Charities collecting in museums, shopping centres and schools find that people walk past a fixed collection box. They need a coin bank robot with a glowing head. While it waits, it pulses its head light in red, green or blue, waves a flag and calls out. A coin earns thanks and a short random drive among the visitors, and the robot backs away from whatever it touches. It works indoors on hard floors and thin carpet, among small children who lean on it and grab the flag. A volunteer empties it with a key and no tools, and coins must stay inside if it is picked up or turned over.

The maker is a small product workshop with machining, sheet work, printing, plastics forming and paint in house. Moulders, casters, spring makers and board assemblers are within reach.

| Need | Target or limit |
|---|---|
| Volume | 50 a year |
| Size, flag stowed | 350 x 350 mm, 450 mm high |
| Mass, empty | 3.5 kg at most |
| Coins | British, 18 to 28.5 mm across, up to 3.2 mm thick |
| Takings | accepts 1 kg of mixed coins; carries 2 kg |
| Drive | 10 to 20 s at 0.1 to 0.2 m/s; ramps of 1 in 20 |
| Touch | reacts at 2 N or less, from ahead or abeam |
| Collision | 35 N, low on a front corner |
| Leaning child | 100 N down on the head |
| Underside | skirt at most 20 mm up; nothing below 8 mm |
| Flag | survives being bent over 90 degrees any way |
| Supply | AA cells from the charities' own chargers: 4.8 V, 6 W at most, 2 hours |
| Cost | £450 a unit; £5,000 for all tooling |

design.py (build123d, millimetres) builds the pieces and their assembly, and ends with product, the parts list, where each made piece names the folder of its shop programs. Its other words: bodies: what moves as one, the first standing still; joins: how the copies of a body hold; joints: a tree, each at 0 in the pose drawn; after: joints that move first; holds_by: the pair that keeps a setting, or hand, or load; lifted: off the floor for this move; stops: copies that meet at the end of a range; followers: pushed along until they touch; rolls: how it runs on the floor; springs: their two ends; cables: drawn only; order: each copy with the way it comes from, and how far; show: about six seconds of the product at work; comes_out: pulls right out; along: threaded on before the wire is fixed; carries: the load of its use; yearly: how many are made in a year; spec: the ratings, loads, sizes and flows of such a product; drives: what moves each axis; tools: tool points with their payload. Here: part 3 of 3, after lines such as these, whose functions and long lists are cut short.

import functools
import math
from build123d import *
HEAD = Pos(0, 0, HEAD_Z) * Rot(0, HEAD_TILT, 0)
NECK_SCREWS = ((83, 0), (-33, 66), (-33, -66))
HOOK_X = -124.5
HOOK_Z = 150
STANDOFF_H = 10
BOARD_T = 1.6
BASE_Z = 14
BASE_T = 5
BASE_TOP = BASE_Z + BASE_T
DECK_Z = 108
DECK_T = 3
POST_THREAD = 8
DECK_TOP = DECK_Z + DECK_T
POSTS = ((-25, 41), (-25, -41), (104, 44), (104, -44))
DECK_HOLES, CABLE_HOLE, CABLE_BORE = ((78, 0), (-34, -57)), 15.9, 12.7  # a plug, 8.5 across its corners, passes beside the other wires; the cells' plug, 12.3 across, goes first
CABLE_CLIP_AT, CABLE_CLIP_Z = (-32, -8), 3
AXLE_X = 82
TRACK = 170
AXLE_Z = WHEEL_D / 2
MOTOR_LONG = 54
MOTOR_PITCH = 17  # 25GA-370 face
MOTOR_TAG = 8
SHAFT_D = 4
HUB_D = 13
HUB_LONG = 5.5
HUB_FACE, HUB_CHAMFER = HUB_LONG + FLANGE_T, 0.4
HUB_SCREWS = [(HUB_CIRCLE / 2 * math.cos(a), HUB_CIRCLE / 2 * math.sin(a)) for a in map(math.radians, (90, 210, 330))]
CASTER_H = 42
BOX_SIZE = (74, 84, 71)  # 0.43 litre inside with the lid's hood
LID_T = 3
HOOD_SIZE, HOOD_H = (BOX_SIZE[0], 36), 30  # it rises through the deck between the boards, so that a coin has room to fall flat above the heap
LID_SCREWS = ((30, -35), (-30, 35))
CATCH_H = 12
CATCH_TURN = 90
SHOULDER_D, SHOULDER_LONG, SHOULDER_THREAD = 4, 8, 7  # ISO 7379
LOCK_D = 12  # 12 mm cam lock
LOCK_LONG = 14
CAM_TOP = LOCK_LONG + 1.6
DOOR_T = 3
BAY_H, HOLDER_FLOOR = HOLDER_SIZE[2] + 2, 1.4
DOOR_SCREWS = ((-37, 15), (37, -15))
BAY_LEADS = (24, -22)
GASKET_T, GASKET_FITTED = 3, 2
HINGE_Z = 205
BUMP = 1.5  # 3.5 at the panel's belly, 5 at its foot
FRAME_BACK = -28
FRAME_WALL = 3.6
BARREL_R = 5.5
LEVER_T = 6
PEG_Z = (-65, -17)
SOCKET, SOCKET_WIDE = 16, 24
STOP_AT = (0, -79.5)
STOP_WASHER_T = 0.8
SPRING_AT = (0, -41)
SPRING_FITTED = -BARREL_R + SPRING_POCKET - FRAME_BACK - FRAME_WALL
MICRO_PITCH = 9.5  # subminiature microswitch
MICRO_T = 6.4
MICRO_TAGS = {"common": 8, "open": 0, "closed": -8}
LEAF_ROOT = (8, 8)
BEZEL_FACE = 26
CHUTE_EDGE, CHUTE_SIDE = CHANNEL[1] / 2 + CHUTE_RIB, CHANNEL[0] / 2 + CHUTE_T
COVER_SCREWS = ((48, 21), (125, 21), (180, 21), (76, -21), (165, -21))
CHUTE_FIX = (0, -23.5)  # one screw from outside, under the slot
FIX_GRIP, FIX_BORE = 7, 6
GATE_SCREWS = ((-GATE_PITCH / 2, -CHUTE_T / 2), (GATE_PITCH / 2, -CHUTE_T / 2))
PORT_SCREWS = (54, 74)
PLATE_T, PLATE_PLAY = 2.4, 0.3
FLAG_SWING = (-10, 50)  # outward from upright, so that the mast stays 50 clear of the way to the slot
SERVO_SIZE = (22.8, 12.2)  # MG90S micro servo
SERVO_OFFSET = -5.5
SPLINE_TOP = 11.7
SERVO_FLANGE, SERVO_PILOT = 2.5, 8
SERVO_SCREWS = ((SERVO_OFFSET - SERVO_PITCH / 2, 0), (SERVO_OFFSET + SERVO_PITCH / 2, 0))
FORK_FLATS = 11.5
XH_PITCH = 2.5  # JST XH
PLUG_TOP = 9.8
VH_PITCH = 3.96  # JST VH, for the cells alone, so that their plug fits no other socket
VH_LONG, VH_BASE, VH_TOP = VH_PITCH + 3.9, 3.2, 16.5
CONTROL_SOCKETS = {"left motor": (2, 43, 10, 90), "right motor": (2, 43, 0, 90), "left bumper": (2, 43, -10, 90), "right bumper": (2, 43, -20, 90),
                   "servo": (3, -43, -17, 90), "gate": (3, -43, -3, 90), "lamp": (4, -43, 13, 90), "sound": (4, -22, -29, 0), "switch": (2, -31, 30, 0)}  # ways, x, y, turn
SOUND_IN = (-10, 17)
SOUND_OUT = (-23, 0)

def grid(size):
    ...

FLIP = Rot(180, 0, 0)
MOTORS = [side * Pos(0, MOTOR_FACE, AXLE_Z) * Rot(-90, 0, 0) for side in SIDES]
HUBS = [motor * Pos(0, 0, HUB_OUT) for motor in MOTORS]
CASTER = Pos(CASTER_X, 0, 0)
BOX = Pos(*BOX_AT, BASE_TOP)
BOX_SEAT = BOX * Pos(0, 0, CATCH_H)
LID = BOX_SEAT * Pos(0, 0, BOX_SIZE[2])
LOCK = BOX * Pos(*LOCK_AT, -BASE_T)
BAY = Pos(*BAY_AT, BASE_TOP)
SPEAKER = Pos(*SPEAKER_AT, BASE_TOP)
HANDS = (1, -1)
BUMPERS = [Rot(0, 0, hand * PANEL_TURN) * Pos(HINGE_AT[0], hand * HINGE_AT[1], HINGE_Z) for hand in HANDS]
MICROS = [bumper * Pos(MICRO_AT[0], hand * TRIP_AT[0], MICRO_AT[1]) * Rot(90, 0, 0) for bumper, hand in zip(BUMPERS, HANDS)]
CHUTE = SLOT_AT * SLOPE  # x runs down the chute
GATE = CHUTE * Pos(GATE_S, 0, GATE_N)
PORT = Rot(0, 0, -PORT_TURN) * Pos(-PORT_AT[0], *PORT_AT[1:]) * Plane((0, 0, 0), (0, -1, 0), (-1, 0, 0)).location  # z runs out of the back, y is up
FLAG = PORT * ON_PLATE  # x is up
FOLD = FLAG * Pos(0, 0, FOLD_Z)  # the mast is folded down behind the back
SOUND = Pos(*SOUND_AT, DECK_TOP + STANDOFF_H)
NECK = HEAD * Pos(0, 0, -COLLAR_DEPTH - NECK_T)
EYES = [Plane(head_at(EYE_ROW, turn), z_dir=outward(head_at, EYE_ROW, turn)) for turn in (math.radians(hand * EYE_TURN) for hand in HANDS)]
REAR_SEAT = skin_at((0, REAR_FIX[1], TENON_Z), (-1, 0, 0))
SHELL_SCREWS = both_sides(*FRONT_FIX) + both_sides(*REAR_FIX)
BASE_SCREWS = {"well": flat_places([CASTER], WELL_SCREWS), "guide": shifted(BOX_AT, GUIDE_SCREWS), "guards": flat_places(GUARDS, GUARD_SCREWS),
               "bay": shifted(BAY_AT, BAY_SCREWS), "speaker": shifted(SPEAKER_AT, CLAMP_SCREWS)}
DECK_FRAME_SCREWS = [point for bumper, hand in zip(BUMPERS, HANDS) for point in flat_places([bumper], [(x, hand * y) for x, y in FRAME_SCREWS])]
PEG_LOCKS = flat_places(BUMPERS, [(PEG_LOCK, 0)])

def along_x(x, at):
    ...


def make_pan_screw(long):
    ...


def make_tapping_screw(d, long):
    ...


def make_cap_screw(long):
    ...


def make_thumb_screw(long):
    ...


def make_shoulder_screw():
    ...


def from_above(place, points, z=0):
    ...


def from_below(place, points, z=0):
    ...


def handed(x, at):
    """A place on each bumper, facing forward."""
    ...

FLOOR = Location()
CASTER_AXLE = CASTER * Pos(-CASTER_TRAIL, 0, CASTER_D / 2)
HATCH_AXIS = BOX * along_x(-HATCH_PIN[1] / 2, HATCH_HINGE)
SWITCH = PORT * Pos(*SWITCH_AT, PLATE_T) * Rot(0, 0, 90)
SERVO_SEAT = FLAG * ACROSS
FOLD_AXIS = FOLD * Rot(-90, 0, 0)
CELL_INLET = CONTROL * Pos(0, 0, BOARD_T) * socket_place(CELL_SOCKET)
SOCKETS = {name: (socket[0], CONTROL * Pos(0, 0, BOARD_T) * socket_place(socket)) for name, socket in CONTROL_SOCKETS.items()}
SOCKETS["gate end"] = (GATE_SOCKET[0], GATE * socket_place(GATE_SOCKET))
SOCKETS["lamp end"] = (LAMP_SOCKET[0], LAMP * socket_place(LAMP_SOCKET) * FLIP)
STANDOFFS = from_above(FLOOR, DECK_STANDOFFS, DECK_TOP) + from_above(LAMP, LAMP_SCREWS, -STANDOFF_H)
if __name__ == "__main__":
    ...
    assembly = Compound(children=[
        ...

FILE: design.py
        *[place * make_pan_screw(8) for place in from_below(BAY, DOOR_SCREWS, -DOOR_T)],  # Door screw
        LOCK * Pos(0, 0, CAM_TOP) * make_pan_screw(6),  # Cam screw-1
        *[place * make_pan_screw(10) for place in from_above(FLOOR, POSTS, DECK_TOP) + from_below(FLOOR, POSTS, BASE_Z)],  # Post screw
        *[place * Pos(0, 0, -DECK_T) * FLIP * make_pan_screw(8) for place in STANDOFFS],  # Standoff screw
        *[place * Pos(0, 0, STANDOFF_H + BOARD_T) * make_pan_screw(6) for place in STANDOFFS],  # Board screw
        *[place * make_tapping_screw(2.9, 9.5) for place in from_below(FLOOR, DECK_FRAME_SCREWS, DECK_Z)],  # Frame screw
        *[place * make_tapping_screw(2.9, 9.5) for place in handed(LEVER_T - BARREL_R + STOP_WASHER_T, STOP_AT)],  # Stop screw
        *[side * face * Pos(0, hand * MICRO_PITCH / 2, MICRO_T / 2) * make_tapping_screw(2.2, 13) for side, face in zip(MICROS, (FLOOR, FLIP)) for hand in HANDS],  # Switch screw
        *[place * make_cap_screw(60) for place in from_below(FLOOR, PEG_LOCKS, HINGE_Z + PEG_Z[0] - SOCKET / 2)],  # Panel screw
        *[place * make_pan_screw(10) for place in from_below(FLOOR, SHELL_SCREWS, BASE_Z)],  # Shell screw
        *[place * make_pan_screw(8) for place in from_below(NECK, NECK_SCREWS)],  # Neck screw
        *[CHUTE * Pos(s, CHUTE_SIDE, n) * Rot(-90, 0, 0) * make_tapping_screw(2.9, 9.5) for s, n in COVER_SCREWS],  # Cover screw
        CHUTE * along_x(BEZEL_FACE - FIX_GRIP, CHUTE_FIX) * FLIP * make_tapping_screw(2.9, 16),  # Chute screw-1
        *[place * make_tapping_screw(2.9, 9.5) for place in from_below(GATE, GATE_SCREWS, -BOARD_T)],  # Gate screw
        *[place * make_tapping_screw(2.2, 9.5) for place in from_below(SERVO_SEAT, SERVO_SCREWS, -SERVO_FLANGE)],  # Servo screw
        *[place * make_pan_screw(8) for place in from_above(PORT, grid(PORT_SCREWS), PLATE_T)],  # Port screw
        *[place * make_thumb_screw(8) for place in from_above(LID, LID_SCREWS, LID_T)],  # Lid screw
        BOX_SEAT * Pos(0, 0, -SHOULDER_LONG) * FLIP * make_shoulder_screw(),  # Catch screw-1
        FOLD_AXIS * Pos(0, 0, FORK_FLATS / 2) * make_pan_screw(16),  # Fold screw-1
    ])


# ---------------------------------------------------------------- words for the product
def at(place, *point):
    return [round(v, 3) for v in (place * Pos(*point or (0, 0, 0))).position]


def way(place, *direction):
    return [round(b - a, 3) for a, b in zip(at(place), at(place, *direction))]


def copies(name, first, last=None):
    return [f"{name}-{k}" for k in (range(first, last + 1) if last else range(1, first + 1))]


def plug_names(kind):
    """The copy that is the socket or the plug of each lead."""
    ways = [count for count, _ in SOCKETS.values()]
    return {name: f"{kind} {ways[k]}-way-{ways[:k + 1].count(ways[k])}" for k, name in enumerate(SOCKETS)}


def base_screws(group):
    before = sum(len(BASE_SCREWS[name]) for name in list(BASE_SCREWS)[:list(BASE_SCREWS).index(group)])
    return copies("Base screw", before + 1, before + len(BASE_SCREWS[group]))


def made(name, material, finish, **more):
    return {name: {"folder": name.lower().replace(" ", "_"), "material": material, "finish": finish, **more}}


def unit(bought, finish, material, grams, **more):
    return {"bought": bought, "finish": finish, "material": material, "grams": grams, **more}


def tapped(d, pitch, start, end):
    return {"male": False, "d": d, "pitch": pitch, "from": list(start), "to": list(end)}


def put(names, source=None, travel=30, **more):
    step = {"put": [names] if isinstance(names, str) else names, **more}
    return step | {"from": list(source), "travel": travel} if source else step


def group(name, *steps):
    return {"group": name, "steps": list(steps)}


def hinge(name, on, place, axis, **more):
    return {"name": name, "type": "hinge", "on": on, "moves": name, "at": place, "axis": list(axis), **more}


ABOVE, BELOW, AHEAD, BEHIND, LEFT, RIGHT = (0, 0, 1), (0, 0, -1), (1, 0, 0), (-1, 0, 0), (0, 1, 0), (0, -1, 0)
HEAD_UP, HEAD_DOWN, CHUTE_DOWN, GATE_UP, GATE_DOWN = way(HEAD, *ABOVE), way(HEAD, *BELOW), way(CHUTE, *AHEAD), way(GATE, *ABOVE), way(GATE, *BELOW)
PORT_OUT, PORT_IN, FLAG_SIDE = way(PORT, *ABOVE), way(PORT, *BELOW), way(FLAG, *LEFT)
SHELL_LEADS = ("gate", "lamp", "servo", "switch")  # plugged through the service port once the shell is on
SOCKET_NAMES, PLUG_NAMES = plug_names("Socket"), plug_names("Plug")
SIDE_NAMES = ((1, "left", 1), (2, "right", -1))
WHITE, BLACK, GREY = "#f1f1ee paint", "black plastic", "#55585c plastic"
GEARMOTOR = "geared DC motor 25GA-370 6 V 130:1 50 rpm, 1.2 A stalled"
SERVO = "micro servo MG90S 5 V with metal gears, 0.18 N m"
SWIVEL_CASTER = "swivel caster 30 x 12 with ball race and top plate"
CAM_LOCK = "cam lock 12 mm with key, quarter turn"
LEVER_SWITCH = "subminiature lever microswitch 1 A 30 V"
HATCH_OPEN, LOCK_TURN = 166, 90


def drive_steps(k, side, hand):
    out, inward = (0, hand, 0), (0, -hand, 0)
    return [group(f"{side} tyre", put(f"Wheel-{k}"), put(f"Tyre-{k}", out, in_place="opened")),
            group(f"{side} drive", put(f"Motor bracket-{k}"), put(copies("Clinch nut", 4 * k - 3, 4 * k), ABOVE, 40), put([f"Gearmotor-{k}", f"Motor shaft-{k}"], inward, 50),
                  put(copies("Motor screw", 2 * k - 1, 2 * k), out), put(f"Wheel hub-{k}", out), put(f"Set screw-{k}", way(HUBS[k - 1], *RIGHT)),
                  put(f"@{side} tyre", out), put(copies("Wheel screw", 3 * k - 2, 3 * k), out)),
            put(f"@{side} drive", ABOVE, 80), put(copies("Bracket screw", 4 * k - 3, 4 * k), BELOW), put(f"Wheel guard-{k}", ABOVE, 80)]


def bumper_steps(k, side, hand):
    out, back, inner = (way(BUMPERS[k - 1], *direction) for direction in (AHEAD, BEHIND, (0, -hand, 0)))
    return group(f"{side} bumper", put(f"Bumper frame {side}-1"), put([f"Microswitch-{k}", f"Microswitch lever-{k}"], inner), put(copies("Switch screw", 2 * k - 1, 2 * k), inner),
                 put(f"Bumper spring-{k}", out, 40), group(f"{side} lever", put(f"Bumper lever {side}-1"), put(f"Insert-{11 + k}", out, 45)), put(f"@{side} lever", out),
                 put(f"Hinge pin-{k}", inner, 70), put(copies("Clip", 2 * k - 1, 2 * k), back, 40), put(f"Stop washer-{k}", out, 40), put(f"Stop screw-{k}", out, 50),
                 put(f"Trip screw-{k}", out, 50), put(f"Trip nut-{k}", out, 50))


def panel_steps(k, side, hand):
    out = way(BUMPERS[k - 1], *AHEAD)
    return [group(f"{side} panel", put(f"Panel carrier {side}-1"), put(f"Insert-{9 + k}", ABOVE), put(f"Panel {side}-1", out, 100)),
            put(f"@{side} panel", out, 150), put(f"Panel screw-{k}", BELOW, 185)]


def through_port(name):
    """A plug's way from its socket: up, and out through the middle of the service port."""
    x, y, z = (b - a for a, b in zip(at(SOCKETS[name][1]), at(PORT)))
    return put(PLUG_NAMES[name], path=[[0, 0, z], [2 * x, 2 * y, 0]])


# ---------------------------------------------------------------- the loom
WIRE, CABLE = 1.4, 3.2  # 22 AWG singles; sheathed cable of three or four cores
PLUG_Z = DECK_TOP + STANDOFF_H + BOARD_T + PLUG_TOP


def lead(d, colour, *stations):
    return {"d": d, "finish": f"{colour} plastic", "through": [["frame", [round(v, 2) for v in point], list(direction)] for point, direction in stations]}


def into_plug(name, pin=0):
    place = SOCKETS[name][1]
    return at(place, pin * XH_PITCH / 2, -0.5, PLUG_TOP), way(place, *BELOW)


def through_deck(hole, turn):
    """The wires lie in a ring in the grommet."""
    return [(at(Pos(*DECK_HOLES[hole]) * Rot(0, 0, turn), 2.5 * WIRE, 0, z), ABOVE) for z in (DECK_Z - 8, DECK_TOP + 12)]


def over_the_board(end, y, z):
    """From the front cable hole over the funnel and along the control board's edge to a plug."""
    return [((68, y, z), BEHIND), ((58, y + 10, z), LEFT), ((end[0][0] + 2, end[0][1] - 9, z), LEFT), end]


def motor_lead(k, side, pin):
    turn, y = (90 - 70 * pin, 2.4) if k == 1 else (270 + 25 * pin, -4.2)
    tag = at(MOTORS[k - 1], pin * (3 - 2 * k) * MOTOR_TAG, -1.25, -MOTOR_LONG - 3)
    return lead(WIRE, "yellow" if pin > 0 else "blue", (tag, ABOVE), *through_deck(0, turn), *over_the_board(into_plug(f"{side} motor", pin), y, 164 - 4 * k + pin))


def cell_lead(pin):
    tag = at(BAY, BAY_LEADS[0], BAY_LEADS[1] - 2 * pin, BAY_H + 3)
    return lead(WIRE, "black" if pin > 0 else "red", (tag, ABOVE), ((52, 48 - 2 * pin, 72), (1, -0.2, 0.1)), ((78 - 2 * pin, 24, 80), (0.1, -1, 0.3)),
                *through_deck(0, 90 + 23 * pin), *over_the_board((at(CELL_INLET, pin * VH_PITCH / 2, -0.5, VH_TOP), BELOW), 5, 165 + pin))


def bumper_lead(k, side, pin):
    """The common tag, at the lever's root, and the normally open one in the middle."""
    switch, end = MICROS[k - 1], into_plug(f"{side} bumper", pin)
    return lead(WIRE, "grey" if pin > 0 else "white", (at(switch, -6.4, MICRO_TAGS["common" if pin > 0 else "open"], 0), way(switch, *BEHIND)),
                ((82, 21 - 9 * k, 140 + 2 * pin), (-1, 0.3, 0.1)), ((end[0][0] + 9, end[0][1] - 7, 144 + pin), (-0.7, 0.7, 0)), end)


def speaker_lead(pin):
    end = at(SOUND, SOUND_OUT[0], SOUND_OUT[1] + pin * XH_PITCH / 2, BOARD_T + PLUG_TOP)
    return lead(WIRE, "white", (at(SPEAKER, 15, 4 * pin, GASKET_FITTED + 13), ABOVE), *through_deck(1, 90 * pin), ((-26, end[1] - 2, 144), AHEAD), (end, BELOW))


def service_loop(name, pin, low, lane):
    """From a plug on the control board down into the empty back, in a loop that lets the lead's other end be held outside the port."""
    start = into_plug(name, pin)[0]
    return [(start, ABOVE), ((-46, start[1], PLUG_Z + 16), BEHIND), ((-60, start[1], 130), BELOW), ((-77, (start[1] + lane) / 2, low), (-1, (lane - start[1]) / 40, 0))]


def up_the_back(name, lane):
    return [*service_loop(name, 0, 100 + 2 * lane, lane), ((-112, lane, 118), (-0.5, 0, 1)), ((HOOK_X, lane, HOOK_Z - 6), ABOVE), ((HOOK_X, lane, HOOK_Z + 6), ABOVE)]


def servo_lead(pin, colour):
    end = at(SERVO_SEAT, SERVO_OFFSET - SERVO_SIZE[0] / 2, -1.5 * pin, -15)
    return lead(WIRE, colour, *service_loop("servo", 2 * pin, 84, 26 + 2 * pin), ((-92, 26 + 2 * pin, 130), ABOVE), ((-96, 30 + 2 * pin, 188), ABOVE), (end, way(SERVO_SEAT, *AHEAD)))


def switch_lead(pin):
    start, end = into_plug("switch", pin)[0], at(SWITCH, 3.5 * pin, 0, -17.1)
    return lead(WIRE, "red", (start, ABOVE), ((-38, 72 + pin, PLUG_Z + 22 + pin), (-1, -0.2, 0)), ((-64, 68 + pin, 130), BELOW), ((-74, 58 + pin, 74), (-0.6, -0.8, 0)),
                ((-80 + 2 * pin, 38, 140), ABOVE), (end, PORT_OUT))


LOOM = [
    *[cell_lead(pin) for pin in HANDS], *[switch_lead(pin) for pin in HANDS],
    *[motor_lead(k, side, pin) for k, side, _ in SIDE_NAMES for pin in HANDS],
    *[bumper_lead(k, side, pin) for k, side, _ in SIDE_NAMES for pin in HANDS],
    *[speaker_lead(pin) for pin in HANDS],
    # the sound lead is clipped to the deck behind the funnel, where the chute ends its way down above it
    lead(CABLE, "grey", (into_plug("sound")[0], ABOVE), ((-22, 13, PLUG_Z + 9), (-0.9, -0.4, 0)), ((CABLE_CLIP_AT[0], 8, 127), BELOW),
         *(((CABLE_CLIP_AT[0], CABLE_CLIP_AT[1] + end, DECK_TOP + CABLE_CLIP_Z), RIGHT) for end in (4, -4)), ((-30, -24, 128), (0.2, 0, 1)), ((-17, -30, PLUG_Z + 13), (0.9, -0.4, 0)),
         (at(SOUND, *SOUND_IN, BOARD_T + PLUG_TOP), BELOW)),
    *[servo_lead(pin, colour) for pin, colour in enumerate(("brown", "red", "orange"), -1)],
    lead(CABLE, "grey", *up_the_back("gate", -2.5), ((-104, 2, 180), (1, 0.3, 0.4)), ((-38, 40, 210), (1, 0.3, 0.1)), ((-10, 28, 206), (0, -1, -0.3)), into_plug("gate end")),
    lead(CABLE, "black", *up_the_back("lamp", 2.5), ((-116, 6, 215), (0.3, 0.1, 1)), ((-50, 24, 256), (0.9, -0.1, 0.3)), into_plug("lamp end")),
]

product = {
    "name": "Coin-triggered fundraising robot",
    "yearly": 50,
    "pieces": {
        **made("Base", "ABS", BLACK), **made("Deck", "ABS", BLACK),
        **made("Shell left", "ABS", WHITE), **made("Shell right", "ABS", WHITE), **made("Panel left", "ABS", WHITE), **made("Panel right", "ABS", WHITE),
        **made("Head", "PETG", "frosted white plastic"), **made("Eye", "ABS", BLACK), **made("Collar", "ABS", "#b4b6b8 paint"), **made("Neck plate", "ABS", "white plastic"),
        **made("Front strip", "ABS", "white plastic"), **made("Back strip", "ABS", "white plastic"), **made("Front block", "ABS", "white plastic"),
        **made("Rear block left", "ABS", "white plastic"), **made("Rear block right", "ABS", "white plastic"), **made("Port frame", "ABS", "white plastic"),

        **made("Post", "aluminium 6061-T6", "aluminium", threads=[tapped(3, 0.5, (0, 0, 0), (0, 0, POST_THREAD)), tapped(3, 0.5, (0, 0, DECK_Z - BASE_TOP), (0, 0, DECK_Z - BASE_TOP - POST_THREAD))]),
        **made("Motor bracket", "aluminium 5052-H32", "aluminium"),
        **made("Wheel hub", "aluminium 6061-T6", "aluminium", threads=[*(tapped(3, 0.5, (x, y, HUB_FACE), (x, y, HUB_LONG)) for x, y in HUB_SCREWS),
                                                                       tapped(3, 0.5, (0, -HUB_D / 2, HUB_LONG / 2), (0, -SHAFT_D / 2, HUB_LONG / 2))]),
        **made("Wheel", "PETG", GREY), **made("Wheel guard", "PETG", GREY), **made("Caster well", "PETG", GREY),
        **made("Box guide", "PETG", GREY), **made("Coin box", "PETG", "#2f5d9e plastic"), **made("Box lid", "PETG", "#2f5d9e plastic"), **made("Box catch", "PETG", GREY),
        **made("Box liner", "foam", "dark grey foam"), **made("Hatch", "PETG", BLACK),
        **made("Hatch pin", "stainless steel 420", "stainless steel"), **made("Cell bay", "PETG", GREY), **made("Cell door", "ABS", BLACK), **made("Speaker clamp", "PETG", GREY),
        **made("Speaker gasket", "foam", "dark grey foam"),
        **made("Bumper frame left", "PETG", GREY), **made("Bumper frame right", "PETG", GREY), **made("Bumper lever left", "PETG", GREY), **made("Bumper lever right", "PETG", GREY),
        **made("Panel carrier left", "ABS", "white plastic"), **made("Panel carrier right", "ABS", "white plastic"),
        **made("Hinge pin", "stainless steel 303", "stainless steel"), **made("Bumper spring", "stainless steel 304", "stainless steel"),
        **made("Slot bezel", "ABS", BLACK), **made("Chute", "ABS", BLACK), **made("Chute cover", "ABS", BLACK), **made("Funnel", "ABS", BLACK), **made("Gate housing", "ABS", BLACK),
        **made("Flag mount", "ABS", "white plastic"), **made("Flag spindle", "acetal (POM)", "white plastic"), **made("Mast socket", "PETG", "white plastic"), **made("Flag", "fabric", "white fabric"),
        **made("Control board", "FR4", "green plastic"), **made("Gate board", "FR4", "green plastic"), **made("Lamp board", "FR4", "white plastic"),
        "Gearmotor": unit(GEARMOTOR, "steel", "steel", 93, threads=[tapped(3, 0.5, (hand * MOTOR_PITCH / 2, 0, 0), (hand * MOTOR_PITCH / 2, 0, -5)) for hand in HANDS]),
        "Motor shaft": unit(GEARMOTOR, "steel", "steel", 2),
        "Tyre": unit("rubber tyre 70 x 15 for a 62 mm rim", "black rubber", "rubber", 16),
        "Caster plate": unit(SWIVEL_CASTER, "zinc steel", "steel", 18), "Caster fork": unit(SWIVEL_CASTER, "zinc steel", "steel", 16), "Caster wheel": unit(SWIVEL_CASTER, GREY, "PA6", 9),
        "Lock": unit(CAM_LOCK, "chrome", "zinc", 8, threads=[{"male": True, "d": LOCK_D, "pitch": 1, "from": [0, 0, LOCK_LONG], "to": [0, 0, 0]}]),
        "Lock barrel": unit(CAM_LOCK, "chrome", "zinc", 5, threads=[tapped(3, 0.5, (0, 0, LOCK_LONG + 1.5), (0, 0, LOCK_LONG - 5.9))]),
        "Lock cam": unit("cranked cam 22 mm for a cam lock", "zinc steel", "steel", 4),
        "Cell holder": unit("cell holder 4 x AA in series, with spring contacts and solder tags", BLACK, "PP", 16),
        "Cell": unit("rechargeable NiMH cell AA (HR6) 1.2 V 2700 mAh", "green plastic", "steel", 30),
        "Speaker": unit("loudspeaker 50 mm 8 ohm 1 W", "blackened steel", "steel", 32),
        "Main switch": {"bought": "SWITCH rocker"},
        "Microswitch": unit(LEVER_SWITCH, BLACK, "PBT-GF30", 1.6), "Microswitch lever": unit(LEVER_SWITCH, "stainless steel", "stainless steel 304", 0.2),
        "Servo": unit(SERVO, BLACK, "ABS", 12), "Servo shaft": unit(SERVO, "brass", "brass", 1, threads=[tapped(2, 0.4, (0, 0, SPLINE_TOP), (0, 0, SPLINE_TOP - 6))]),
        "Shaft seal": unit("V-ring seal V-7A for an 8 mm shaft, NBR", "black rubber", "rubber NBR", 0.2),
        "Mast spring": unit("close-wound stainless spring 5.5 outside, 1.2 wire, 46 long", "stainless steel", "stainless steel 304", 4.6, flexible=True),
        "Mast stub": unit("glass-fibre rod 3 mm", "white plastic", "glass fibre", 0.3), "Mast": unit("glass-fibre rod 3 mm", "white plastic", "glass fibre", 1.8),
        "Mast cap": unit("soft end cap for 3 mm rod", "white rubber", "TPE", 0.2),
        "Gate LED": unit("side-looking infrared LED 940 nm 15 mA 0.02 W", "clear", "epoxy", 0.2), "Gate phototransistor": unit("side-looking phototransistor LPT80A", "clear", "epoxy", 0.2),
        "Sound module": unit("serial MP3 player module 5 V with 1 W amplifier and USB memory", "#1f4f9a plastic", "FR4", 22),
        **{f"Socket {ways}-way": unit(f"JST XH socket {ways}-way 3 A", "white plastic", "PA6", 0.15 * ways) for ways in (2, 3, 4)},
        **{f"Plug {ways}-way": unit(f"JST XH plug {ways}-way 3 A", "white plastic", "PA6", 0.15 * ways) for ways in (2, 3, 4)},
        "Cell socket": unit("JST VH socket 2-way 10 A", "white plastic", "PA6", 0.6), "Cell plug": unit("JST VH plug 2-way 10 A", "white plastic", "PA6", 0.8),
        "Standoff": unit("brass hexagon spacer M3 x 10, tapped through", "brass", "brass", 1.7, threads=[tapped(3, 0.5, (0, 0, 0), (0, 0, STANDOFF_H))]),
        "Friction washer": unit("rubber washer 8 x 3.2 x 1, EPDM", "black rubber", "rubber EPDM", 0.05),
        "Catch washer": unit("rubber washer 8 x 4.2 x 1.5, EPDM", "black rubber", "rubber EPDM", 0.07),
        "Grommet": unit("nylon snap bushing, 12.7 bore, for a 15.9 mm hole in sheet to 3.2", BLACK, "PA6", 0.7),
        "Cable clip": unit("self-adhesive nylon cable clip for 3 mm cable", BLACK, "PA6", 0.3),
        "Catch screw": unit("shoulder screw ISO 7379 4 x 8, M3", "blackened steel", "steel", 2,
                            threads=[{"male": True, "d": 3, "pitch": 0.5, "from": [0, 0, -SHOULDER_LONG], "to": [0, 0, -SHOULDER_LONG - SHOULDER_THREAD]}]),
        "Lid screw": unit("low knurled thumb screw DIN 653 M3 x 8", "zinc steel", "steel", 2.6, threads=[{"male": True, "d": 3, "pitch": 0.5, "from": [0, 0, 0], "to": [0, 0, -8]}]),
        "Stop washer": unit("large washer ISO 7093 M3", "zinc steel", "steel", 0.35),
        **{name: {"bought": size} for size, names in {
            "ISO4035 M12x1": ["Lock nut"], "DIN6799 3.2": ["Clip"], "DIN6799 6": ["Spindle clip"], "ISO10511 M3": ["Fold nut"],
            "INSERT M3x6": ["Insert"], "CLINCH M3": ["Clinch nut"], "ISO7380 M3x6": ["Motor screw"], "ISO4026 M3x5": ["Set screw"],
            "ISO7045 M3x6": ["Cam screw", "Board screw"], "ISO7045 M3x8": ["Standoff screw", "Bracket screw", "Wheel screw", "Door screw", "Neck screw", "Port screw"],
            "ISO4026 M3x16": ["Trip screw"], "ISO4032 M3": ["Trip nut"], "ISO4762 M3x60": ["Panel screw"],
            "ISO7045 M3x10": ["Post screw", "Shell screw"], "ISO7045 M3x16": ["Fold screw"], "TAPPING 2.2x9.5": ["Servo screw"], "TAPPING 2.2x13": ["Switch screw"],
            "TAPPING 2.9x9.5": ["Caster screw", "Holder screw", "Frame screw", "Stop screw", "Cover screw", "Gate screw"], "TAPPING 2.9x13": ["Base screw"], "TAPPING 2.9x16": ["Chute screw"],
        }.items() for name in names},
    },
    "bodies": {
        "frame": ["Base-1"],
        **{f"{side} wheel": [f"Motor shaft-{k}", f"Wheel hub-{k}", f"Set screw-{k}", f"Wheel-{k}", f"Tyre-{k}", *copies("Wheel screw", 3 * k - 2, 3 * k)] for k, side, _ in SIDE_NAMES},
        "caster swivel": ["Caster fork-1"], "caster roll": ["Caster wheel-1"],
        **{f"{side} bumper": [f"Bumper lever {side}-1", f"Panel carrier {side}-1", f"Panel {side}-1", f"Insert-{9 + k}", f"Panel screw-{k}",
                              f"Insert-{11 + k}", f"Trip screw-{k}", f"Trip nut-{k}"] for k, side, _ in SIDE_NAMES},
        **{f"{side} switch": [f"Microswitch lever-{k}"] for k, side, _ in SIDE_NAMES},
        "flag": ["Servo shaft-1", "Flag spindle-1", "Shaft seal-1", "Spindle clip-1", "Fold screw-1", "Fold nut-1", *copies("Friction washer", 2)],
        "fold": ["Mast socket-1", "Mast stub-1", "Mast spring-1", "Mast-1", "Mast cap-1", "Flag-1"],  # the mast bends any way on its spring, 90 degrees at 0.13 N m
        "hatch": ["Hatch-1", "Lock-1", "Lock nut-1"], "lock": ["Lock barrel-1", "Lock cam-1", "Cam screw-1"],
        "coin box": ["Coin box-1", "Box liner-1", "Box lid-1", *copies("Lid screw", 2), *copies("Insert", 18, 20), "Catch screw-1", "Catch washer-1"], "box catch": ["Box catch-1"],
    },
    # Set, wheel, motor, bracket, cam and catch screws have a nylon locking patch. Screws that bear on plastic are tightened to 0.15 N m.
    "joins": [
        ["Shell left-1", "Shell right-1", "glue"],  # the seam is filled and sanded, and the body painted as one; the paint is listed with each half
        *[[inside, f"Shell {side}-1", "glue"] for inside in ("Front strip-1", "Back strip-1", "Front block-1", "Slot bezel-1", "Collar-1") for _, side, _ in SIDE_NAMES], ["Port frame-1", "Shell left-1", "glue"],
        *[[f"Rear block {side}-1", f"Shell {side}-1", "glue"] for _, side, _ in SIDE_NAMES],
        *[[f"Panel carrier {side}-1", f"Panel {side}-1", "glue"] for _, side, _ in SIDE_NAMES],
        ["Head-1", "Collar-1", "glue"], *[[eye, "Head-1", "glue"] for eye in copies("Eye", 2)],
        *[[f"Insert-{k}", host, "press"] for k, host in enumerate(["Front block-1"] * 2 + ["Rear block left-1", "Rear block right-1"] + ["Collar-1"] * 3 + ["Cell bay-1"] * 2
                                                                  + ["Panel carrier left-1", "Panel carrier right-1", "Bumper lever left-1", "Bumper lever right-1"]
                                                                  + ["Port frame-1"] * 4 + ["Coin box-1"] * 3, 1)],  # knurled and set hot
        *[[f"Clinch nut-{k + 1}", f"Motor bracket-{k // 4 + 1}", "press"] for k in range(8)],
        *[[f"Tyre-{k}", f"Wheel-{k}", "press"] for k in (1, 2)], *[[f"Clip-{k + 1}", f"Hinge pin-{k // 2 + 1}", "snap"] for k in range(4)],
        *[[cell, "Cell holder-1", "snap"] for cell in copies("Cell", 4)], ["Main switch-1", "Flag mount-1", "snap"], ["Box liner-1", "Coin box-1", "glue"],
        ["Funnel-1", "Deck-1", "glue"], ["Cable clip-1", "Deck-1", "glue"], *[[grommet, "Deck-1", "snap"] for grommet in copies("Grommet", 2)],
        *[[SOCKET_NAMES[name], "Control board-1", "solder"] for name in CONTROL_SOCKETS], [SOCKET_NAMES["lamp end"], "Lamp board-1", "solder"],
        *[[part, "Gate board-1", "solder"] for part in (SOCKET_NAMES["gate end"], "Gate LED-1", "Gate phototransistor-1")],
        *[[PLUG_NAMES[name], SOCKET_NAMES[name], "press"] for name in SOCKETS],  # held by their contacts and two detent ribs
        ["Cell socket-1", "Control board-1", "solder"], ["Cell plug-1", "Cell socket-1", "press"],  # held by its contacts and its latch
        ["Shaft seal-1", "Flag spindle-1", "press"], ["Spindle clip-1", "Flag spindle-1", "snap"],
        ["Mast stub-1", "Mast socket-1", "glue"], ["Mast spring-1", "Mast stub-1", "glue"], ["Mast-1", "Mast spring-1", "glue"], ["Mast cap-1", "Mast-1", "press"], ["Flag-1", "Mast-1", "glue"],
    ],
    "joints": [
        *[hinge(f"{side} wheel", "frame", [AXLE_X, hand * TRACK / 2, AXLE_Z], LEFT) for _, side, hand in SIDE_NAMES],
        hinge("caster swivel", "frame", at(CASTER, 0, 0, CASTER_H), ABOVE),
        hinge("caster roll", "caster swivel", at(CASTER_AXLE), LEFT),
        hinge("flag", "frame", at(FLAG), PORT_OUT, range=list(FLAG_SWING), after={"fold": 180}),  # the controller's limits
        hinge("fold", "flag", at(FOLD), FLAG_SIDE, range=[0, 180], holds_by=["Friction washer-1", "Mast socket-1"]),
        *[hinge(f"{side} bumper", "frame", at(bumper), way(bumper, *LEFT), range=[0, BUMP]) for (_, side, _), bumper in zip(SIDE_NAMES, BUMPERS)],
        *[hinge(f"{side} switch", "frame", at(switch, *LEAF_ROOT), way(switch, *BELOW), range=[0, 8]) for (_, side, _), switch in zip(SIDE_NAMES, MICROS)],
        hinge("hatch", "frame", at(HATCH_AXIS), AHEAD, range=[0, HATCH_OPEN], after={"lock": -LOCK_TURN}, lifted=True, holds_by=["Lock cam-1", "Base-1"]),
        hinge("lock", "hatch", at(LOCK), ABOVE, range=[-LOCK_TURN, 0], holds_by=["Lock barrel-1", "Lock-1"]),
        {"name": "coin box", "type": "slide", "on": "frame", "moves": "coin box", "at": at(BOX), "axis": list(BELOW), "range": [0, BASE_T + CATCH_H + BOX_SIZE[2] + HOOD_H + LID_T],
         "after": {"lock": -LOCK_TURN, "hatch": 160, "box catch": CATCH_TURN}, "comes_out": True, "lifted": True, "holds_by": ["Box catch-1", "Base-1"]},
        hinge("box catch", "coin box", at(BOX), ABOVE, range=[0, CATCH_TURN], after={"lock": -LOCK_TURN, "hatch": 160}, lifted=True, holds_by=["Catch washer-1", "Box catch-1"]),
    ],
    "stops": [
        *[{"joint": f"{side} bumper", "at": 0, "between": [f"Bumper lever {side}-1", f"Stop washer-{k}"]} for k, side, _ in SIDE_NAMES],
        *[{"joint": f"{side} bumper", "at": BUMP, "between": [f"Bumper lever {side}-1", f"Bumper frame {side}-1"]} for _, side, _ in SIDE_NAMES],
        *[{"joint": "fold", "at": end, "between": ["Mast socket-1", "Flag spindle-1"]} for end in (0, 180)],
        *[{"joint": "box catch", "at": end, "between": ["Box catch-1", "Coin box-1"]} for end in (0, CATCH_TURN)],
    ],
    "followers": [{"joint": f"{side} switch", "between": [f"Microswitch lever-{k}", f"Trip screw-{k}"], "toward": -1} for k, side, _ in SIDE_NAMES],
    "springs": [{"copy": f"Bumper spring-{k}", "from": ["frame", at(seat)], "to": [f"{side} bumper", at(seat, 0, 0, SPRING_FITTED)]}
                for (k, side, _), seat in zip(SIDE_NAMES, handed(FRAME_BACK + FRAME_WALL, SPRING_AT))],
    "rolls": {"along": list(AHEAD), "wheels": [["left wheel", "Tyre-1"], ["right wheel", "Tyre-2"], ["caster roll", "Caster wheel-1"]]},
    "drives": [
        *[{"joint": f"{side} wheel", "by": [f"Gearmotor-{k}", f"Motor shaft-{k}"], "rated": 0.15, "peak": 0.48, "speed": 240} for k, side, _ in SIDE_NAMES],  # the motor's own on 4.8 V; the control board's limit of 0.3 A leaves up to 0.14
        {"joint": "flag", "by": ["Servo-1", "Servo shaft-1"], "rated": 0.06, "peak": 0.18, "speed": 500},
    ],
    "tools": [{"on": "Coin box-1", "at": at(BOX_SEAT, 0, 0, BOX_SIZE[2] / 2), "payload_kg": 2}],
    "carries": [{"on": ["Box liner-1"], "newtons": 20}],
    # Rails: 4.8 V from four AA NiMH cells (13 Wh; 0.35 ohm with holder, fuse and leads), by the red and black wires to the control board's 3 A resettable fuse, out by the red pair
    #        to the main switch on the back, which is the stop and cuts every drive, and back to a polarity guard. The controller reads the rail, and parks the robot at 4.2 V;
    #        5 V, 1.2 A peak, from the control board's step-up converter and its regulator, for the controller, servo, lamp, gate and sound.
    #        It takes 1.7 W waiting and 6 W at most while it drives and speaks; both motors starting with the 5 V rail at its peak leave 4 V. The flag waves only while it waits, and by turns with the calls, so that a stalled servo and the sound never add up.
    # Wheel motors, 1 A stalled, but held to 0.3 A each by the control board: one half each of the H-bridge on the 4.8 V rail, by the yellow and blue wires. They have no brake and no encoder.
    # Flag servo, 0.7 A stalled: 5 V and a pulse output, by its brown, red and orange lead. Head lamp, 0.1 A: 5 V and three transistors, by the black four-core.
    # Coin gate: 5 V and an interrupt input, by the grey three-core. Bumper switches: two inputs that close to ground, by the grey and white wires.
    # The servo's and the gate's leads have ground, 5 V and signal on pins 1 to 3, so that neither is harmed in the other's socket.
    # Sound module, 0.4 A: 5 V and the serial port, by the grey four-core; it drives the speaker by the white pair.
    "cables": LOOM,
    "order": [
        put("Base-1"),
        *[step for side in SIDE_NAMES for step in drive_steps(*side)], put(base_screws("guards"), BELOW),
        put("Caster well-1", ABOVE, 60), put(base_screws("well"), BELOW), put(["Caster plate-1", "Caster fork-1", "Caster wheel-1"], BELOW, 50), put(copies("Caster screw", 4), BELOW, 55),
        put("Speaker gasket-1", ABOVE, 60), put("Speaker-1", ABOVE, 60), put("Speaker clamp-1", ABOVE, 60), put(base_screws("speaker"), BELOW),
        group("cell bay", put("Cell bay-1"), put(copies("Insert", 8, 9), BELOW), put("Cell holder-1", BELOW), put(copies("Holder screw", 2), BELOW)),
        put("@cell bay", ABOVE, 60), put(base_screws("bay"), BELOW),
        group("hatch", put("Hatch-1"), put(["Lock-1", "Lock barrel-1"], BELOW), put("Lock nut-1", ABOVE), put("Lock cam-1", ABOVE), put("Cam screw-1", ABOVE)),
        group("coin box", put("Coin box-1"), put("Box liner-1", ABOVE, 80), put(copies("Insert", 18, 19), ABOVE), put("Insert-20", BELOW), put("Box lid-1", ABOVE), put(copies("Lid screw", 2), ABOVE, 50),
              put("Box catch-1", BELOW), put("Catch washer-1", BELOW), put("Catch screw-1", BELOW)),
        group("box guide", put("Box guide-1"), put("@coin box", BELOW, 130), put("@hatch", BELOW), put("Hatch pin-1", AHEAD, 90)),
        put("@box guide", ABOVE, 70), put(base_screws("guide"), BELOW),
        group("control board", put("Control board-1"), put(["Cell socket-1", *(SOCKET_NAMES[name] for name in CONTROL_SOCKETS)], ABOVE)),
        *[bumper_steps(*side) for side in SIDE_NAMES],
        group("deck", put("Deck-1"), put(copies("Grommet", 2), ABOVE), put("Cable clip-1", ABOVE),
              put(copies("Post", 4), BELOW), put(copies("Post screw", 4), ABOVE), put(copies("Standoff", 8), ABOVE), put(copies("Standoff screw", 8), BELOW, 110),
              put("@left bumper", ABOVE), put("@right bumper", ABOVE, 110), put(copies("Frame screw", 6), BELOW, 110),
              put("@control board", ABOVE, 80), put("Sound module-1", ABOVE, 80), put(copies("Board screw", 8), ABOVE, 90), put("Funnel-1", ABOVE, 110)),
        put("@deck", ABOVE, 130), put(copies("Post screw", 5, 8), BELOW), put(["Cell plug-1", *(PLUG_NAMES[name] for name in CONTROL_SOCKETS if name not in SHELL_LEADS)], ABOVE, 100),
        group("gate", put("Gate board-1"), put([SOCKET_NAMES["gate end"], "Gate LED-1", "Gate phototransistor-1"], GATE_UP), put("Gate housing-1", GATE_UP)),
        group("chute", put("Chute-1"), put("Chute cover-1", LEFT), put(copies("Cover screw", 5), LEFT), put("@gate", GATE_DOWN, 40), put(copies("Gate screw", 2), GATE_DOWN),
              put(PLUG_NAMES["gate end"], GATE_UP, 60)),
        group("lamp", put("Lamp board-1"), put(SOCKET_NAMES["lamp end"], HEAD_DOWN)),
        group("neck", put("Neck plate-1"), put(copies("Standoff", 9, 11), HEAD_UP), put(copies("Standoff screw", 9, 11), HEAD_DOWN), put("@lamp", HEAD_UP),
              put(copies("Board screw", 9, 11), HEAD_UP), put(PLUG_NAMES["lamp end"], HEAD_DOWN)),
        group("face", put("Head-1"), *[put(f"Eye-{k}", way(HEAD * seat.location, *ABOVE), 60) for k, seat in enumerate(EYES, 1)]),
        group("head", put("Collar-1"), put(copies("Insert", 5, 7), HEAD_DOWN), put("@neck", HEAD_DOWN, 40), put(copies("Neck screw", 3), HEAD_DOWN), put("@face", HEAD_UP, 40)),
        group("right half", put("Shell right-1"), put("Rear block right-1", path=[[-6 * n for n in (REAR_SEAT.z_dir.X, -REAR_SEAT.z_dir.Y, REAR_SEAT.z_dir.Z)], [0, 90, 0]])),
        group("port frame", put("Port frame-1"), put(copies("Insert", 14, 17), PORT_OUT, 40)),
        group("shell", put("Shell left-1"), put("Rear block left-1", path=[[-6 * n for n in REAR_SEAT.z_dir], [0, -90, 0]]), put("@port frame", path=[[40 * n for n in PORT_IN], [0, -120, 0]]),
              put(["Front strip-1", "Back strip-1", "Slot bezel-1"], RIGHT, 50), put("@right half", RIGHT, 60), put("Front block-1", path=[[-10, 0, 0], [0, 0, -50]]), put(copies("Insert", 4), BELOW),
              put("@chute", path=[[80 * n for n in CHUTE_DOWN], [0, 0, -260]]), put("Chute screw-1", way(CHUTE, *BEHIND), 80), put("@head", HEAD_UP, 80)),
        put("@shell", ABOVE, 220), put(copies("Shell screw", 4), BELOW),
        *[step for side in SIDE_NAMES for step in panel_steps(*side)],
        group("spindle", put("Flag spindle-1"), put("Shaft seal-1", PORT_IN)),
        group("flag", put("Mast socket-1"), put("Mast stub-1", BELOW), put("Mast spring-1", BELOW), put("Mast-1", BELOW), put("Flag-1", BELOW, 90), put("Mast cap-1", BELOW)),
        group("port plate", put("Flag mount-1"), put("Main switch-1", PORT_OUT, 45), put("@spindle", PORT_OUT),
              put("Spindle clip-1", path=[[-10.5 * n for n in FLAG_SIDE], [30 * n for n in PORT_IN]]), put(["Servo-1", "Servo shaft-1"], PORT_IN, 40), put(copies("Servo screw", 2), PORT_IN, 40),
              put("@flag", PORT_OUT), put(copies("Friction washer", 2), PORT_OUT), put("Fold screw-1", FLAG_SIDE, 50), put("Fold nut-1", way(FLAG, *RIGHT), 70)),
        *[through_port(name) for name in SHELL_LEADS], put("@port plate", PORT_OUT, 60), put(copies("Port screw", 4), PORT_OUT, 60),
        put(copies("Cell", 4), BELOW), put("Cell door-1", BELOW), put(copies("Door screw", 2), BELOW),
    ],
    "show": [
        {"light": True, "seconds": 0.4}, {"move": {"fold": 180}, "seconds": 1},
        *[{"move": {"flag": angle}, "seconds": 0.4} for angle in (FLAG_SWING[1], FLAG_SWING[0], FLAG_SWING[1], 0)],
        {"move": {"roll": 300}, "seconds": 2.1}, {"move": {"left bumper": BUMP, "right bumper": BUMP}, "seconds": 0.2},
        {"move": {"left bumper": 0, "right bumper": 0, "roll": 150}, "seconds": 1.1},
    ],
    "spec": {"size": [None, None, 400], "volts": 4.8, "watts": 6, "run_hours": 2,
             "loads": [{"on": "Head-1", "newtons": 100, "way": list(BELOW)},  # a child leans on it
                       {"on": "Panel left-1", "newtons": 35, "way": list(BEHIND), "at": [160, 40, 70]}],  # it runs into a wall with a full box
             "grams": 2500},
}
